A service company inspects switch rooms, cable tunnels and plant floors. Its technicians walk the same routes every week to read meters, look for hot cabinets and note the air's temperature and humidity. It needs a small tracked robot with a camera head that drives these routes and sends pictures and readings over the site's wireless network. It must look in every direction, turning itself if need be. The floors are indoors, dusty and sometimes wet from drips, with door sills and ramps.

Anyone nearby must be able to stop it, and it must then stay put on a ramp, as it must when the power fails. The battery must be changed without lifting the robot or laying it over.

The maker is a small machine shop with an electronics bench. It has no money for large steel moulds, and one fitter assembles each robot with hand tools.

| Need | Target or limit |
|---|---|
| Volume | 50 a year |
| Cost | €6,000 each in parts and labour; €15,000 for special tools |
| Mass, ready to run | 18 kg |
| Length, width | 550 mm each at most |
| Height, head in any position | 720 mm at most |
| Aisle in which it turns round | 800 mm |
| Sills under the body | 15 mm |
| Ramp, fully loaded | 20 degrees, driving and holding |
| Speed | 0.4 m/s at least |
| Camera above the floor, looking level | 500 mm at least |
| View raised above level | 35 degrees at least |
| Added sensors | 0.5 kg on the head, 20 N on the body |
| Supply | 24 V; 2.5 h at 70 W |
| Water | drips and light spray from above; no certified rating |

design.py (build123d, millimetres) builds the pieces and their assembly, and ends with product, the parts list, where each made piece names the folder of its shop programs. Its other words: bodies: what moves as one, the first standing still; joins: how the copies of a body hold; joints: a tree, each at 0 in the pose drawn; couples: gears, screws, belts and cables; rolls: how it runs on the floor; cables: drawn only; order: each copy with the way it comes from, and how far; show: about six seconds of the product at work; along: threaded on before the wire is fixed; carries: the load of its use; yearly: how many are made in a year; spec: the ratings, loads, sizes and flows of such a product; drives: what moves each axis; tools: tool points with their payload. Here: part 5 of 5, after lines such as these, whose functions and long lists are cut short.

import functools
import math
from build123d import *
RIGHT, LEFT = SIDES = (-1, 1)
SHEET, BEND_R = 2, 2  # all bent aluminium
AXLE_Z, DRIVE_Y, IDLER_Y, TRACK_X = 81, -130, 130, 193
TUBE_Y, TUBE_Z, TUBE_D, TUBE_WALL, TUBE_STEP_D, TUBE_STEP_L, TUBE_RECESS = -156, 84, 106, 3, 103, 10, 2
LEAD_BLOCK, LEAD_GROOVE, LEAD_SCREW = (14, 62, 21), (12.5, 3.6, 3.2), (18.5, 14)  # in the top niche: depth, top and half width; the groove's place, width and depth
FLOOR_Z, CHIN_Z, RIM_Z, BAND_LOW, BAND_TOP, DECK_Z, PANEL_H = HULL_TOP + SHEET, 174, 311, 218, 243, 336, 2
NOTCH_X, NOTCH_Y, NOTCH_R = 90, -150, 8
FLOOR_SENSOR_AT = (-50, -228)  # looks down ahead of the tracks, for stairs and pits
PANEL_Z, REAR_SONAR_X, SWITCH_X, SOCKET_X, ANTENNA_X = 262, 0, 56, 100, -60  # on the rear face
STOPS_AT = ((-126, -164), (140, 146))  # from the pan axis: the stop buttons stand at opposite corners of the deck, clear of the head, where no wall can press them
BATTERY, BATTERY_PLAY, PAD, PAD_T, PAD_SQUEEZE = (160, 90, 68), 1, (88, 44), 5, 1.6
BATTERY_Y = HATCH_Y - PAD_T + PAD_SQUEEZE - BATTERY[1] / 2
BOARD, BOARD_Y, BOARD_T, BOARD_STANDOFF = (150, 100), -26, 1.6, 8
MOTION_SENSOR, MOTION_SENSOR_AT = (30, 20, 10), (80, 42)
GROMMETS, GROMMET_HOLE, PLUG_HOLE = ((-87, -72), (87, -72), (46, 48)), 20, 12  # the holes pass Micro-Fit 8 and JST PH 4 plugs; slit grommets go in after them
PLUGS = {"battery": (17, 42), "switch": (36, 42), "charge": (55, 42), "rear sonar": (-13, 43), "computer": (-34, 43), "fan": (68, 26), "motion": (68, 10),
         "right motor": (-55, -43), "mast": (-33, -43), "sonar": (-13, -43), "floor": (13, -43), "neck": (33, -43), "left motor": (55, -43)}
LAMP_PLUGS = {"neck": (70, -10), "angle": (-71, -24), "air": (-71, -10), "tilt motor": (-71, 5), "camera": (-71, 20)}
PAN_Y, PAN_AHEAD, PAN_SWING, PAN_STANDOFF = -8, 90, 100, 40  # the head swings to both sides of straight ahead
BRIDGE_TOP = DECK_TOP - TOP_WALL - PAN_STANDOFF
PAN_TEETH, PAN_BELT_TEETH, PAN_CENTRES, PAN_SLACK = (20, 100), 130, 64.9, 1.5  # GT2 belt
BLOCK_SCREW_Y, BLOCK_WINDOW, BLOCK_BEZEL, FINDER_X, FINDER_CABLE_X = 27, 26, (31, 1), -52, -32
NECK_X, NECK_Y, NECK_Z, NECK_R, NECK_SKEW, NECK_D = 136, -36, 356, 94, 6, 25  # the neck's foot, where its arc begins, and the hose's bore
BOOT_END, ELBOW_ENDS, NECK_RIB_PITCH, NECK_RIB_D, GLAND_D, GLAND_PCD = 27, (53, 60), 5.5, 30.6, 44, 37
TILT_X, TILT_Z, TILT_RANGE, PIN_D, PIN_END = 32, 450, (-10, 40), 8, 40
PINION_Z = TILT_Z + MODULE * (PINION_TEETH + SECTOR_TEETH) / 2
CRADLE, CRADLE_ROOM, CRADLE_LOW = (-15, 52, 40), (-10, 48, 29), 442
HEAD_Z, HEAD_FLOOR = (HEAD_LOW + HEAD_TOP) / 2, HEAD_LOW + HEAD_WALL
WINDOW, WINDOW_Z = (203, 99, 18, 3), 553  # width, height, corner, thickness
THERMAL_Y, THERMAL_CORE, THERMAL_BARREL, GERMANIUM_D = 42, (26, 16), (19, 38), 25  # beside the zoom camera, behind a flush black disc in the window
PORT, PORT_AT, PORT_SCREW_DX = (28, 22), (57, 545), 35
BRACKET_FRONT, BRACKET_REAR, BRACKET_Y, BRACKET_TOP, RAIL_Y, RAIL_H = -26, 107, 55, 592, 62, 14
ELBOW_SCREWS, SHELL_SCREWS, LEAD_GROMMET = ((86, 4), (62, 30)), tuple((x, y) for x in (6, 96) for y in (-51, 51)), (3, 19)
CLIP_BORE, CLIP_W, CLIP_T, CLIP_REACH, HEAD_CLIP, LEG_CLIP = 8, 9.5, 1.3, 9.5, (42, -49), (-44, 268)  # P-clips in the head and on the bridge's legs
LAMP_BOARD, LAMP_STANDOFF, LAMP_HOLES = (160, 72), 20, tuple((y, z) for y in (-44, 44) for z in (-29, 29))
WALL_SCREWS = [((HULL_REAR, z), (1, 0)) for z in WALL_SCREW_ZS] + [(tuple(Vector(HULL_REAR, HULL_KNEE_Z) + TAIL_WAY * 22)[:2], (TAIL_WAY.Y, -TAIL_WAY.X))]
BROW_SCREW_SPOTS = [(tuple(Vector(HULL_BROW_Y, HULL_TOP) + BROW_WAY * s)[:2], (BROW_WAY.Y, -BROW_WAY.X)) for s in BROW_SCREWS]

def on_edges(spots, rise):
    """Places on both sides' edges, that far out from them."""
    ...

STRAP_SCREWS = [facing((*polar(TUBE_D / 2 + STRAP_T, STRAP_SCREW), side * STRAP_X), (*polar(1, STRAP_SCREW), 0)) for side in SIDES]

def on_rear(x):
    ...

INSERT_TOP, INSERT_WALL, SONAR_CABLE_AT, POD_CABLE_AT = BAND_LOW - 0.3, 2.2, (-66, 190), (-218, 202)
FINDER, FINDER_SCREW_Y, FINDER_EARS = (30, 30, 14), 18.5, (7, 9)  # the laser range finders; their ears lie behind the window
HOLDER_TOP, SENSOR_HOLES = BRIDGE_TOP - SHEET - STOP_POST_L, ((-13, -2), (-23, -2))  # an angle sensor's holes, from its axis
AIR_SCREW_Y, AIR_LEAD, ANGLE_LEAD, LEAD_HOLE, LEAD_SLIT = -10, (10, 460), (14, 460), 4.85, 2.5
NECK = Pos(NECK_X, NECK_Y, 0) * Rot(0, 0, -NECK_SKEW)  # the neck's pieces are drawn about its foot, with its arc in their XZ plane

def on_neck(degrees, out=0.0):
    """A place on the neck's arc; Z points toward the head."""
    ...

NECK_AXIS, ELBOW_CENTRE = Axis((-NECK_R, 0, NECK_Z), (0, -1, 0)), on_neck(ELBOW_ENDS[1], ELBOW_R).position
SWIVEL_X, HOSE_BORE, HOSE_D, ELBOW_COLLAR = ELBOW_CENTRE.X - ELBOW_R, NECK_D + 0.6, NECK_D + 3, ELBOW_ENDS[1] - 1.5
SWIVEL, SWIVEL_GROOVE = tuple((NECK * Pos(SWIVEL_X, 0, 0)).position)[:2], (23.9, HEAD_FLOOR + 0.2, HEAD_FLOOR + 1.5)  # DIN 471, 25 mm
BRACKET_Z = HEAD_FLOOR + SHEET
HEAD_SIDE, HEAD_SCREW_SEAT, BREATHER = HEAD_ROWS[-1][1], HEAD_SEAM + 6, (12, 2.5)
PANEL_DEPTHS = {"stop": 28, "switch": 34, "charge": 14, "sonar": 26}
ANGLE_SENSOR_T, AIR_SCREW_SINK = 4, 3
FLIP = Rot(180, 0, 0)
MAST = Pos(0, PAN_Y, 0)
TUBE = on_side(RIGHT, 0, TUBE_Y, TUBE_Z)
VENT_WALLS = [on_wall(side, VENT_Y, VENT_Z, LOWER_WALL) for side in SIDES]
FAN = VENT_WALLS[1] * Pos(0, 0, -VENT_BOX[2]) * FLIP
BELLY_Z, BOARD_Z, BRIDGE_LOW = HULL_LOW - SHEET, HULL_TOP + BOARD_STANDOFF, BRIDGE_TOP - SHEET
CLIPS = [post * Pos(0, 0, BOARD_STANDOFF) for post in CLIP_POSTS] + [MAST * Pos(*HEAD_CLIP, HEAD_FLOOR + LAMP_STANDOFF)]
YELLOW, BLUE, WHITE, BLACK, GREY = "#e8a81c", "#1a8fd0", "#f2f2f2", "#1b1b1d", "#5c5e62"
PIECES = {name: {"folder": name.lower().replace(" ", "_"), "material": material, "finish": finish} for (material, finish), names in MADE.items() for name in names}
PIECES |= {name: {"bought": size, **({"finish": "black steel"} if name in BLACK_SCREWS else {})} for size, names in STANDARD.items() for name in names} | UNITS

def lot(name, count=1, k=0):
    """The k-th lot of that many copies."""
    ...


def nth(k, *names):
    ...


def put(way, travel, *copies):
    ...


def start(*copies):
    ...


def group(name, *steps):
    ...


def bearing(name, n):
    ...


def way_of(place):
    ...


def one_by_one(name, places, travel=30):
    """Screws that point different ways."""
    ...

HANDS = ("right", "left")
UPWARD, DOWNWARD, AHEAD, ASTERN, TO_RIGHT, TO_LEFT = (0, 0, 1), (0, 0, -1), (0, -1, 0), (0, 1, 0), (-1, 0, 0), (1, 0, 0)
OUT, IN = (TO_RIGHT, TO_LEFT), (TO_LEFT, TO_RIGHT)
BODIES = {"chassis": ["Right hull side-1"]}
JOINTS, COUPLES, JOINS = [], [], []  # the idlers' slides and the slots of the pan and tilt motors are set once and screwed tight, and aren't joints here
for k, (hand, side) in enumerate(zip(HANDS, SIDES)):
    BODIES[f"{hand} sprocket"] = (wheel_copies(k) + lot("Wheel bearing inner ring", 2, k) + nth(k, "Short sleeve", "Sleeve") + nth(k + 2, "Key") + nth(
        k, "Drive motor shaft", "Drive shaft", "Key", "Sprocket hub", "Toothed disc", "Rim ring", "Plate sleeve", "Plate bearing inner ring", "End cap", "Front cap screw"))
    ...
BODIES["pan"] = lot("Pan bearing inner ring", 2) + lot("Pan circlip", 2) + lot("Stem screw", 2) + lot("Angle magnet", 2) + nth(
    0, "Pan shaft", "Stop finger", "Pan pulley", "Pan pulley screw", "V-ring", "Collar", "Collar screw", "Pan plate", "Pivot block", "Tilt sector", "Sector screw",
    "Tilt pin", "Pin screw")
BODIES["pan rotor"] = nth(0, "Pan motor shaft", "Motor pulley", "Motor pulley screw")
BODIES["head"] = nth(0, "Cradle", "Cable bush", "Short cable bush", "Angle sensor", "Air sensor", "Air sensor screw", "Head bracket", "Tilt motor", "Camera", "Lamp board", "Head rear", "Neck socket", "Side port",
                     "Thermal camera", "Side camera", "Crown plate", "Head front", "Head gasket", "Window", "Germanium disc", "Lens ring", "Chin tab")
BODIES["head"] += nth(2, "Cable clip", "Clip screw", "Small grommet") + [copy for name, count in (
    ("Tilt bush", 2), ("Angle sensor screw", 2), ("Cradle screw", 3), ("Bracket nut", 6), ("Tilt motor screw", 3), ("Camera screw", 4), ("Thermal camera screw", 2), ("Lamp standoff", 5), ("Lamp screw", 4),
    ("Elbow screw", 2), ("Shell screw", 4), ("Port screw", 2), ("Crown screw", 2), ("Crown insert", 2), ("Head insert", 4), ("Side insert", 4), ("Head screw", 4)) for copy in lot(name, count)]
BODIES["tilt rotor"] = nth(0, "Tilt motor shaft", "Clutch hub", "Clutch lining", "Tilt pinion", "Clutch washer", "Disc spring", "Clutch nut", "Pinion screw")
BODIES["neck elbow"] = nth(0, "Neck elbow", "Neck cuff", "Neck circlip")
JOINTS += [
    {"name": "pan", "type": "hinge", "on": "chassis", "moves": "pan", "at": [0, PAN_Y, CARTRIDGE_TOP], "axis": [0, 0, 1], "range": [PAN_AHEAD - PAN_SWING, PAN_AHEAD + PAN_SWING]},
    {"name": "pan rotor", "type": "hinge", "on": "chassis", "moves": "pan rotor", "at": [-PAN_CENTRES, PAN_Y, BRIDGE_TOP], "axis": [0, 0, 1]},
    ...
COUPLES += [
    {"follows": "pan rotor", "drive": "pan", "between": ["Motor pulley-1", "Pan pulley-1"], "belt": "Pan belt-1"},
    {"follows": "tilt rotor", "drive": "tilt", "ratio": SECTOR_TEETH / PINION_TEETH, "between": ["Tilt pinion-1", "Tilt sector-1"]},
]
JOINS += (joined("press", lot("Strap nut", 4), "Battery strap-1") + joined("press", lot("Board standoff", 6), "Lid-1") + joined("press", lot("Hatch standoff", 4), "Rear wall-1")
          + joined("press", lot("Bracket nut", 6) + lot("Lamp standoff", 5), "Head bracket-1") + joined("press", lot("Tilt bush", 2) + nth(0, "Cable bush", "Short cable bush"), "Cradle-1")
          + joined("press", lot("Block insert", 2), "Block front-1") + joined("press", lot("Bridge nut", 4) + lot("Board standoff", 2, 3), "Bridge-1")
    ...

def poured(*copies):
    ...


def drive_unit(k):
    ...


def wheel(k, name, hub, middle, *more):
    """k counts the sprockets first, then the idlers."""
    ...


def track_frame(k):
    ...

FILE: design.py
def track(k):
    hand, out, far = HANDS[k], OUT[k], 2 * k + 4
    return [wheel(k, f"{hand} sprocket", "Sprocket hub", "Toothed disc", put(IN[k], 20, *nth(k, "Rim ring"))), put(out, 90, f"@{hand} sprocket"),
            wheel(k + 2, f"{hand} idler", "Idler hub", "Idler spacer", put(out, 50, *bearing("Wheel", far)), put(out, 50, *nth(2 * k + 2, "Sleeve")),
                  put(out, 40, *bearing("Wheel", far + 1)), put(out, 30, *nth(k + 2, "Bore circlip"))),
            put(out, 90, f"@{hand} idler"), put(out, 30, *nth(2 * k + 3, "Sleeve"), *nth(k, "Plate sleeve")),
            group(f"{hand} track", start(*nth(k, "Track cord")), poured(*nth(k, "Track belt"))), {"put": [f"@{hand} track"], "in_place": "wound"},
            put(out, 30, f"{hand.title()} side plate-1"), put(out, 20, *bearing("Plate", k)), put(out, 20, *nth(k, "End cap"), *nth(k + 2, "End cap")),
            put(out, 30, *nth(k, "Front cap screw", "Rear cap screw"))]


REAR_OUT, REAR_IN = way_of(on_rear(0)), way_of(on_rear(0) * FLIP)
TOP = group(
    "top", start("Bridge-1"), put(UPWARD, 20, *lot("Bridge nut", 4)),
    *[step for k in (0, 1) for step in (put(IN[k], 20, *nth(k + 6, "Board standoff")), put(OUT[k], 20, *nth(k, "Cable clip")), put(OUT[k], 20, *nth(k, "Clip screw")))],
    put(UPWARD, 40, "Pan motor-1", "Pan motor shaft-1"), put(DOWNWARD, 30, *lot("Pan motor screw", 4)), put(DOWNWARD, 30, "Motor pulley-1"), put(TO_LEFT, 12, "Motor pulley screw-1"),
    group("cartridge", start("Pan cartridge-1"), put(UPWARD, 70, "Cartridge seal-1"),
          group("pan shaft", start("Pan shaft-1"), put(DOWNWARD, 10, "Angle magnet-2"), put(DOWNWARD, 140, *bearing("Pan", 1)), put(DOWNWARD, 130, "Pan circlip-2")),
          put(UPWARD, 140, "@pan shaft"), put(DOWNWARD, 40, *bearing("Pan", 0)), put(DOWNWARD, 40, "Pan circlip-1")),
    put(UPWARD, 40, "@cartridge"), put(DOWNWARD, 40, *lot("Cartridge screw", 4)), put(UPWARD, 20, *lot("Deck standoff", 4)), put(DOWNWARD, 30, *lot("Stop post", 2), *lot("Standoff screw", 2)),
    put(DOWNWARD, 40, "Stop finger-1"), put(DOWNWARD, 40, "Pan pulley-1"), {"put": ["Pan pulley screw-1"], "path": [[32, 0, 0], [0, 0, -80]]},
    {"put": ["Pan belt-1"], "in_place": "wound"},
    group("pan sensor", start("Sensor holder-1"), put(UPWARD, 10, "Angle sensor-2"), put(UPWARD, 20, *lot("Pan sensor screw", 2))),
    put(DOWNWARD, 30, "@pan sensor"), put(DOWNWARD, 30, *lot("Holder screw", 2)),
    group("top shell", start("Top shell-1"), put(DOWNWARD, 30, *lot("Pillar", 6)), put(DOWNWARD, 20, *lot("Pillar insert", 6)), put(UPWARD, 20, *lot("Deck insert", 6)), put(UPWARD, 20, "Neck gland-1"),
          put(DOWNWARD, 20, *lot("Gland screw", 3)), put(UPWARD, 20, "Neck boot-1"), put(UPWARD, 40, *lot("Stop button", 2)), put(DOWNWARD, 40, *lot("Stop button nut", 2))),
    put(UPWARD, 220, "@top shell"), put(UPWARD, 100, "Deck gasket-1"),
    group("block", start("Block front-1"), put(DOWNWARD, 20, *lot("Block insert", 2)), put(TO_LEFT, 70, "Range finder-1"), put(TO_LEFT, 70, *lot("Finder screw", 2)),
          put(TO_LEFT, 30, "Block rear-1"), put(TO_LEFT, 40, *lot("Block screw", 2)), put(DOWNWARD, 20, "Deck plate-1"), put(DOWNWARD, 20, *lot("Foot screw", 2))),
    put(UPWARD, 100, "@block"), put(UPWARD, 70, *lot("Deck screw", 4)),
    put(UPWARD, 40, "V-ring-1"), put(UPWARD, 40, "Collar-1"), put(ASTERN, 20, "Collar screw-1"), put(UPWARD, 20, "Pan plate-1"), put(UPWARD, 20, "Pivot block-1"),
    put(UPWARD, 40, *lot("Stem screw", 2)),
    group("cradle", start("Cradle-1"), put(ASTERN, 15, "Tilt bush-1"), put(AHEAD, 15, "Tilt bush-2"), put(ASTERN, 15, "Cable bush-1"), put(TO_RIGHT, 15, "Short cable bush-1"),
          put(TO_RIGHT, 20, "Air sensor-1"), put(TO_RIGHT, 20, "Air sensor screw-1")),
    put(UPWARD, 70, "@cradle"), put(UPWARD, 40, "Tilt sector-1"), group("tilt pin", start("Tilt pin-1"), put(ASTERN, 10, "Angle magnet-1")), put(AHEAD, 90, "@tilt pin"),
    put(UPWARD, 20, "Pin screw-1"), put(ASTERN, 40, "Sector screw-1"), put(ASTERN, 20, "Angle sensor-1"), put(ASTERN, 20, *lot("Angle sensor screw", 2)),
    group("bracket", start("Head bracket-1"), put(UPWARD, 20, *lot("Bracket nut", 6)), put(TO_LEFT, 30, *lot("Lamp standoff", 4)), put(DOWNWARD, 30, "Lamp standoff-5"),
          put(TO_RIGHT, 50, "Thermal camera-1"), put(TO_LEFT, 20, *lot("Thermal camera screw", 2))),
    put(UPWARD, 60, "@bracket"), put(UPWARD, 20, *lot("Cradle screw", 3), "Small grommet-3"),
    group("swivel", start("Neck elbow-1"), {"put": ["Neck cuff-1"], "in_place": "threaded"}, put(UPWARD, 30, "Neck socket-1"), put(UPWARD, 10, "Neck circlip-1")),
    {"put": ["@swivel"], "path": [[0, 0, -5], [80, 0, 0]]}, {"put": lot("Elbow screw", 2), "path": [[0, 0, -12], [120, 0, 0]]},
    put(ASTERN, 30, "Tilt motor-1", "Tilt motor shaft-1"), put(AHEAD, 20, *lot("Tilt motor screw", 3)),
    group("clutch", start("Clutch hub-1"), *[put(AHEAD, 20, copy) for copy in nth(0, "Clutch lining", "Tilt pinion", "Clutch washer", "Disc spring", "Clutch nut")]),
    put(AHEAD, 20, "@clutch"), put(UPWARD, 15, "Pinion screw-1"), put(TO_LEFT, 50, "Camera-1"), put(TO_RIGHT, 40, *lot("Camera screw", 4)),
    put(TO_RIGHT, 30, "Lamp board-1"), put(TO_RIGHT, 20, *lot("Lamp screw", 4)), put(UPWARD, 20, "Cable clip-3"), put(UPWARD, 20, "Clip screw-3"),
    group("rear shell", start("Head rear-1"), put(ASTERN, 20, *lot("Side insert", 4)), group("crown", start("Crown plate-1"), put(DOWNWARD, 10, *lot("Crown insert", 2))), put(UPWARD, 10, "@crown"), put(DOWNWARD, 20, *lot("Crown screw", 2)),
          put(ASTERN, 30, "Side port-1"), put(AHEAD, 20, *lot("Port screw", 2)), put(ASTERN, 30, "Side camera-1")),
    put(TO_LEFT, 120, "@rear shell"), put(DOWNWARD, 15, *lot("Shell screw", 4)),
    group("front shell", start("Head front-1"), put(TO_LEFT, 20, *lot("Head insert", 4)), put(TO_LEFT, 20, "Head gasket-1"), put(TO_RIGHT, 20, "Window-1", "Chin tab-1"),
          put(TO_RIGHT, 10, "Germanium disc-1"), put(TO_LEFT, 30, "Lens ring-1")),
    put(TO_RIGHT, 80, "@front shell"), put(TO_LEFT, 150, *lot("Head screw", 4)))
ORDER = [
    start("Right hull side-1"),
    group("cross tube", start("Tube liner-1"), put(TO_LEFT, 160, "Guard bar-1"), put(TO_LEFT, 200, "Cross tube-1"),
          put(way_of(TUBE * STRAP_SCREWS[0]), 20, *lot("Tube strap", 2)), put(way_of(TUBE * STRAP_SCREWS[0]), 30, *lot("Strap screw", 2)),
          put(UPWARD, 30, "Lead block-1"), put(UPWARD, 10, "Lead clamp-1"), put(UPWARD, 20, *lot("Lead clamp screw", 2))),
    put(TO_LEFT, 20, "@cross tube"), put(TO_LEFT, 20, "Left hull side-1"),
    group("belly", start("Belly pan-1"), put(UPWARD, 20, *lot("Battery rail", 2)),
          group("battery tunnel", start("Battery strap-1"), put(UPWARD, 20, *lot("Strap nut", 4)), put(ASTERN, 90, "Battery pad-1")), put(UPWARD, 20, "@battery tunnel"),
          put(DOWNWARD, 20, *lot("Battery screw", 4))),
    put(DOWNWARD, 100, "@belly"), put(DOWNWARD, 30, *lot("Belly screw", 6)),
    group("rear wall", start("Rear wall-1"), put(AHEAD, 10, *lot("Hatch standoff", 4))), put(ASTERN, 60, "@rear wall"), *one_by_one("Wall screw", on_edges(WALL_SCREWS, SHEET), 20),
    poured("Belly bead-1", "Heel bead-1"),
    *[step for k in (0, 1) for step in (drive_unit(k), put(OUT[k], 120, f"@{HANDS[k]} drive unit"), put(OUT[k], 120, *lot("Mount screw", 4, k)))],
    *[step for k in (0, 1) for step in (put(OUT[k], 30, *nth(k, "Post"), *lot("Frame spacer", 2, k)), put(OUT[k], 40, *lot("Post sleeve", 2, k)), track_frame(k),
                                         put(OUT[k], 40, f"@{HANDS[k]} frame"), put(OUT[k], 10, *lot("Frame washer", 4, k)), put(OUT[k], 90, *lot("Frame bolt", 4, k)))],

    put(ASTERN, 60, "Tie bar-1"), *[put(OUT[k], 40, *nth(k, "Tie bolt")) for k in (0, 1)],
    *track(0), *track(1),
    group("lid", start("Lid-1"), put(DOWNWARD, 20, *lot("Board standoff", 6)), put(UPWARD, 20, "Drive board-1", "Computer-1", "Radio-1", "Motion sensor-1"),
          put(UPWARD, 20, *lot("Board screw", 6)), put(DOWNWARD, 20, *lot("Computer screw", 6))),
    put(UPWARD, 90, "@lid"), *one_by_one("Lid screw", on_edges(BROW_SCREW_SPOTS, SHEET), 20), put(UPWARD, 20, *lot("Grommet", 3)), poured("Brow bead-1", "Tail bead-1"),
    group("lower shell", start("Lower shell-1"), put(DOWNWARD, 30, "Right sill-1", "Left sill-1"), put(UPWARD, 30, *lot("Sill screw", 6)),
          group("nose insert", start("Nose insert-1"), put(AHEAD, 30, "Ultrasonic sensor-1", *lot("Ultrasonic transducer", 2)), put(DOWNWARD, 20, "Sensor screw-1"),
                put(UPWARD, 20, "Range finder-2"), put(UPWARD, 20, *lot("Finder screw", 2, 1)), put(TO_RIGHT, 20, "Small grommet-2")),
          put(UPWARD, 60, "@nose insert"), put(DOWNWARD, 20, *lot("Nose screw", 2)), put(ASTERN, 10, "Small grommet-1"), put(UPWARD, 110, "Nose band-1"),
          *[step for k in (0, 1) for step in (put(way_of(VENT_WALLS[k] * FLIP), 20, *nth(k, "Vent box")), put(tuple(VENT_WALLS[k].y_axis.direction), 90, *nth(k, "Filter mat")))],
          put(way_of(FAN), 20, "Fan-1"), put(way_of(FAN), 30, *lot("Fan screw", 4)), put(UPWARD, 20, "Rim seal-1"), put(REAR_IN, 20, "Antenna-1"),
          put(REAR_OUT, 60, *nth(0, "Rear sonar", "Main switch", "Charge socket")), put(REAR_IN, 50, *nth(0, "Rear sonar nut", "Main switch nut", "Charge socket nut"))),
    put(UPWARD, 90, "@lower shell"), put(UPWARD, 20, *lot("Floor screw", 6)),
    TOP, put(UPWARD, 140, "@top"), put(DOWNWARD, 20, *lot("Bridge screw", 4), *lot("Pillar screw", 6)),
    put(ASTERN, 220, "Battery-1"),
    group("hatch", start("Hatch-1"), put(AHEAD, 10, "Hatch gasket-1", "Battery pad-2")),
    {"put": ["@hatch"], "path": [[0, 14, 0], [0, 0, -12], [0, 120, 0]]}, put(ASTERN, 20, *lot("Hatch screw", 4)),
]


def lead(d, finish, body, *points):
    """A cable through the points; the name of a body among them carries those that follow."""
    stops = []
    for point in points:
        body, stops = (point, stops) if isinstance(point, str) else (body, stops + [(body, Vector(point))])
    legs = [(b - a).normalized() for (_, a), (_, b) in zip(stops, stops[1:])]
    ways = [(a + b).normalized() for a, b in zip([legs[0], *legs], [*legs, legs[-1]])]
    return {"d": d, "finish": finish, "through": [[on, [round(v, 1) for v in at], [round(v, 3) for v in way]] for (on, at), way in zip(stops, ways)]}


def plug(name, rise=12):
    """Up from a socket of the drive board."""
    x, y = PLUGS[name]
    return [(x, BOARD_Y + y, BOARD_Z + BOARD_T + z) for z in (1, rise)]


def lamp_socket(name):
    """Back from a socket of the lamp board."""
    x, z = LAMP_PLUGS[name]
    return [(BRACKET_FRONT + SHEET - LAMP_STANDOFF + back, PAN_Y - x, WINDOW_Z + z) for back in (1, 22)]


def head_lead(d, finish, name, *points):
    """From the named socket of the lamp board, if any, through points about the pan axis."""
    return lead(d, finish, "head", *(lamp_socket(name) if name else []), *[(a, PAN_Y + b, c) for a, b, c in points])


def neck(*angles):
    return [tuple((MAST * NECK * on_neck(angle)).position) for angle in angles]


def in_clip(k, *alongs):
    return [tuple((CLIPS[k] * Pos(along, CLIP_REACH, CLIP_BORE / 2 + CLIP_T)).position) for along in alongs]


def shifted(points, shift):
    return [point if isinstance(point, str) else tuple(Vector(point) + Vector(shift)) for point in points]


def service_loop(k):
    """Round the nose and up through the clip on a leg of the bridge: with it the top lifts 250 and its plugs come to hand."""
    loop = ((31, -108, 250), (26, -165, 253), (54, -200, 253), (92, -180, 249), (107, -125, 241), (109, -72, 234), (109.3, -48, 243))
    return [(SIDES[k] * x, y, z) for x, y, z in loop] + in_clip(k, 7 * SIDES[k], -7 * SIDES[k])


def mast_lead(finish, shift, *points):
    """One of the four leads of the mast's harness, which share a plug."""
    return lead(3, finish, "chassis", *shifted([*plug("mast"), (-33, -80, 245), *service_loop(0)], shift), *points)


def through_neck(shift):
    """From the service loop up the neck, and through the elbow to the clip in the head."""
    x, y = SWIVEL[0], PAN_Y + SWIVEL[1]
    return shifted([*service_loop(1), (114, -43, 296), (131, -44, 316), (NECK_X, PAN_Y + NECK_Y, DECK_Z), *neck(0, 15, BOOT_END), "neck elbow", *neck(*ELBOW_ENDS), (x, y, ELBOW_CENTRE.Z),
                    "head", (x, y, BRACKET_Z + 2), (x - 4, y - 3, 485), (x - 16, y - 8, 493), *in_clip(2, 6, -7)], shift)


SHEATH = "black rubber"
# Rails: 24 V from the battery through a 15 A fuse and the main switch; from it 12 V, 3 A (computer, radio, fan) and 5 V, 1 A by converters on the drive board.
# The charge socket reaches the battery through a 4 A fuse and a diode, so that its pins are dead.
# The 24 V motor rail (8.5 A peak) comes through two 16 A relays in series. Each coil hangs on its own row of contacts, one in each stop button, and closes only when the controller
# arms it, after the operator's reset and a precharge through 100 ohm; the controller reads the rail behind each relay, and so finds a welded one.
# Either stop button cuts all four drives and both brakes, and leaves the computer running.
# Track motors: a DRV8245 bridge each (40 milliohm, 0.5 W when held to 3.6 A), encoders on 5 V and power-off brakes (24 V, 0.13 A, switched off before the bridges are), by the motor cables.
# Pan motor: a DRV8871 (0.3 A, held to 0.6 A); it, the pan's angle sensor, the block's range finder and the stop buttons come by the mast's harness; a lead under the deck joins the second button to the first.
# Both ultrasonic sensors, both range finders, the motion sensor, the computer and the lamp board: 5 V or 12 V and the RS-485 bus, by their leads. Fan: 12 V, by its lead.
# The neck loom brings 24 V, the motor rail and the bus to the lamp board. Its own controller drives the tilt motor (DRV8871, 0.3 A, held to 0.6 A) and the lamps,
# and reads the tilt's angle sensor and the air sensor; its converter gives the camera 12 V, 1 A.
# Thermal and side camera hang on the camera, and all three video streams go down its Ethernet cable to the computer, which feeds the radio through their patch cord.
# The neck is one stretch hose, bonded into the gland and on to the swivelling elbow: 120 long as drawn, 210 with the head looking ahead, and 315 at the far left.
# In it, loom and Ethernet are one coiled cord that stretches with it; the cord is clipped at both ends and nothing slides. Its coils aren't drawn
CABLES = [
    lead(5, "red rubber", "chassis", *plug("battery"), (22, 21, 243), (32, 32, 249), (42, 43, 243), (*GROMMETS[2], 228), (*GROMMETS[2], 195), (52, 32, 166), (66, -10, 152), (72, -48, 126),
         (72, -56, 88), (68, -38, 64), (63, -14, 72), (62, -2, 80), (62, BATTERY_Y - BATTERY[1] / 2, 80)),  # long enough to be unplugged outside the hatch
    lead(5, "red rubber", "chassis", *plug("switch"), (38, 22, 252), (44, 50, 264), (SWITCH_X, 140, PANEL_Z + 1), (SWITCH_X, 170, PANEL_Z + 1)),
    lead(4, SHEATH, "chassis", *plug("charge"), (57, 22, 248), (66, 48, 260), (SOCKET_X, 150, PANEL_Z), (SOCKET_X, 190, PANEL_Z)),
    lead(3.5, SHEATH, "chassis", *plug("rear sonar"), (-11, 24, 242), (-2, 46, 250), (REAR_SONAR_X, 130, PANEL_Z + 1), (REAR_SONAR_X, 178, PANEL_Z + 1)),
    lead(4, SHEATH, "chassis", *plug("computer"), (-36, 24, 246), (-40, 42, 260), (-40, 60, 256), (-40, 67, 241)),
    lead(3, SHEATH, "chassis", *plug("motion"), (72, -8, 240), (80, 10, 234), (80, 22, 220), (80, MOTION_SENSOR_AT[1] - MOTION_SENSOR[1] / 2, 217)),
    lead(5, "blue rubber", "chassis", (-6, 124, 222), (-6, 150, 223), (8, 172, 226), (36, 172, 226), (50, 148, 223), (50, 117, 221)),
    lead(2, SHEATH, "chassis", (78, 117, 221), (76, 148, 228), (50, 182, 237), (0, 187, 238), (-44, 182, 246), (ANTENNA_X, 188, 259), (ANTENNA_X, 200, PANEL_Z)),
    *[lead(5, SHEATH, "chassis", *plug(f"{hand} motor", 8), (side * 55, -69.5, 239), (side * 63, -70, 246), (side * 76, -71, 246),
           (side * 85, -72, 238), (*GROMMETS[k], 226), (*GROMMETS[k], 195),
           (side * 56, -72, 138), (side * 16, -76, 92), (side * 7, -95, 82), (side * 7, DRIVE_Y + 19, AXLE_Z)) for k, (hand, side) in enumerate(zip(HANDS, SIDES))],
    lead(2.5, SHEATH, "chassis", *plug("fan"), (72, 12, 246), (80, 48, 242), (96, 70, 236), (122, 78, 236), (140, 72, 242), (147, 59, 248)),
    lead(3, SHEATH, "chassis", *plug("floor"), (12, -82, 241), (2, -130, 238), (-30, -182, 232), (FLOOR_SENSOR_AT[0], -203, 226), (FLOOR_SENSOR_AT[0], FLOOR_SENSOR_AT[1] + FINDER[1] / 2, 225)),
    lead(3.5, "#c8cacd rubber", "chassis", *plug("sonar"), (-15, -82, 240), (-32, -104, 232), (-60, -128, 202), (SONAR_CABLE_AT[0], NOTCH_Y + 5, SONAR_CABLE_AT[1]), (SONAR_CABLE_AT[0], NOTCH_Y - 6, SONAR_CABLE_AT[1]),
         (-63, -168, 180), (-52, -170, 156), *[(x, TUBE_Y - LEAD_GROOVE[0], TUBE_Z + LEAD_BLOCK[1] - LEAD_GROOVE[2] / 2) for x in (-36, -LEAD_BLOCK[2], LEAD_BLOCK[2])], (34, -176, 146), (37, -198, 154),
         (30, -218, 167), (21, -234, 175), (0, -245, 184), (-16, -238, 192), (-15, -223, 200), (2, *POD_CABLE_AT), (19, *POD_CABLE_AT), (32, -224, 201), (37, -238, 200)),
    mast_lead("red rubber", (-1.5, -1.5, 0), (-109, -50, 293), (-98, -76, 304), (-80, -92, 308), (-66, -85, 308), (-PAN_CENTRES, PAN_Y - 62.5, BRIDGE_TOP + 12.5)),
    mast_lead(SHEATH, (1.5, -1.5, 3), (-106, -36, 300), (-96, 4, 310), (-70, 22, 310), (-44, 12, 312), (-34, -4, 320), (FINDER_CABLE_X, PAN_Y, 334), (FINDER_CABLE_X, PAN_Y, 358), (-38, PAN_Y, 370)),
    mast_lead(SHEATH, (1.5, 1.5, -3), (-108, -36, 286), (-108, -22, 288), (-107, -11, 276), (-98, -7, 264), (-80, -6, 261), (-27, -6, HOLDER_TOP + ANGLE_SENSOR_T / 2)),
    mast_lead("yellow rubber", (-1.5, 1.5, 6), (-114, -42, 298), (-126, -56, 309), (-138, -80, 311), (-136, -115, 304), (-128, -154, 286), (-128.5, -170, 294),
              (STOPS_AT[0][0] - 2.5, PAN_Y + STOPS_AT[0][1], DECK_Z - PANEL_DEPTHS["stop"])),
    lead(3, "yellow rubber", "chassis", (STOPS_AT[0][0] + 2.5, PAN_Y + STOPS_AT[0][1], DECK_Z - PANEL_DEPTHS["stop"]), (-122, -170, 294), (-106, -160, 288), (-60, -146, 295), (0, -142, 300),
         (70, -140, 300), (118, -124, 302), (143, -92, 306), (147, -44, 306), (147, 20, 308), (146, 80, 304), (142, 120, 288), (140, 136, 294),
         (STOPS_AT[1][0], PAN_Y + STOPS_AT[1][1], DECK_Z - PANEL_DEPTHS["stop"])),
    lead(HOSE_D, f"{BLACK} rubber", "chassis", *neck(BOOT_END - 3, BOOT_END), "neck elbow", *neck(ELBOW_ENDS[0] - 3, ELBOW_ENDS[0])),  # the hose's middle
    lead(4.5, "grey rubber", "chassis", *plug("neck"), (33, -80, 245), *through_neck((0, -1.7, 0)), (14, -60, 503), (-2, -75, 527), *lamp_socket("neck")[::-1]),
    lead(3.5, "blue rubber", "chassis", (-60, 52, 222), (-60, 38, 226), (-58, 14, 246), (-50, -40, 254), (-24, -80, 260), (10, -92, 257), *through_neck((0, 2.2, 0)),
         (16, -45, 503), (8, -47, 524), (24, -50, 546), (64, -58, 555), (80, -52, 556), (86, -38, 556), (80, -24, 556), (66, -18, 556), (50, -18, 556)),
    head_lead(3, SHEATH, None, (PORT_AT[0], -91, PORT_AT[1]), (60, -76, 543), (84, -64, 535), (110, -56, 530), (119, -36, 531), (107, -20, 534), (80, -16, 536), (50, -16, 536)),
    head_lead(3, SHEATH, None, (BRACKET_FRONT + 4, THERMAL_Y, WINDOW_Z), (0, THERMAL_Y, WINDOW_Z), (44, 40, 552), (68, 32, 550), (72, 18, 547), (62, 12, 546), (50, 12, 546)),
    head_lead(4, SHEATH, "camera", (45, 62, 573), (74, 42, 570), (70, 16, 567), (50, 10, 566)),
    head_lead(3, "red rubber", "tilt motor", (70, 66, 535), (108, 54, 514), (116, 39, 507), (109, 27, 504), (94.5, 24.5, PINION_Z)),
    head_lead(2, SHEATH, "angle", (0, 50, 510), (4, 23, 488), *[(LEAD_GROMMET[0] + 1, LEAD_GROMMET[1], z) for z in (474, 466)], (9, 20.5, 460.5), (ANGLE_LEAD[0], 27, ANGLE_LEAD[1]), (ANGLE_LEAD[0], CRADLE[2], ANGLE_LEAD[1])),
    head_lead(2, SHEATH, "air", (-4, 52, 522), (1, 24, 492), *[(LEAD_GROMMET[0] - 1, LEAD_GROMMET[1], z) for z in (474, 466)], (-1, 14, 461), (-8, *AIR_LEAD), (CRADLE[0], *AIR_LEAD)),
]

product = {
    "name": "Tracked inspection robot with camera head",
    "yearly": 50,
    "pieces": PIECES,
    "bodies": BODIES,
    "joins": JOINS,
    "joints": JOINTS,
    "couples": COUPLES,
    "drives": [*[{"joint": f"{hand} drive", "by": nth(k, "Drive motor", "Drive motor shaft"), "rated": 4.3, "peak": 6.9, "speed": 420, "brake": True} for k, hand in enumerate(HANDS)],
               {"joint": "pan", "by": ["Pan motor-1", "Pan motor shaft-1"], "rated": 1.3, "peak": 1.8, "speed": 72, "brake": True},
               {"joint": "tilt", "by": ["Tilt motor-1", "Tilt motor shaft-1"], "rated": 2.3, "peak": 3.6, "speed": 36, "brake": True}],  # the self-locking worms are their brakes
    "tools": [{"on": "Head rear-1", "at": [TILT_X, PAN_Y + HEAD_SIDE, HEAD_Z], "payload_kg": 0.5}],  # added sensors
    "carries": [{"on": ["Top shell-1"], "newtons": 20}],
    "rolls": {"along": [0, -1, 0], "wheels": [[f"{hand} drive", f"Toothed disc-{k + 1}"] for k, hand in enumerate(HANDS)]},
    "cables": CABLES,
    "order": ORDER,
    "show": [{"move": {"pan": PAN_AHEAD, "neck swivel": -135, "roll": 400}, "seconds": 2}, {"light": True, "move": {"tilt": TILT_RANGE[1]}, "seconds": 1},
             {"move": {"pan": 135, "neck swivel": -165, "tilt": TILT_RANGE[0]}, "seconds": 1.5}, {"move": {"pan": 0, "neck swivel": 0, "tilt": 0, "roll": 0}, "seconds": 2}],
    "spec": {"grams": 18000, "volts": 24, "watts": 70, "run_hours": 2.5},
}
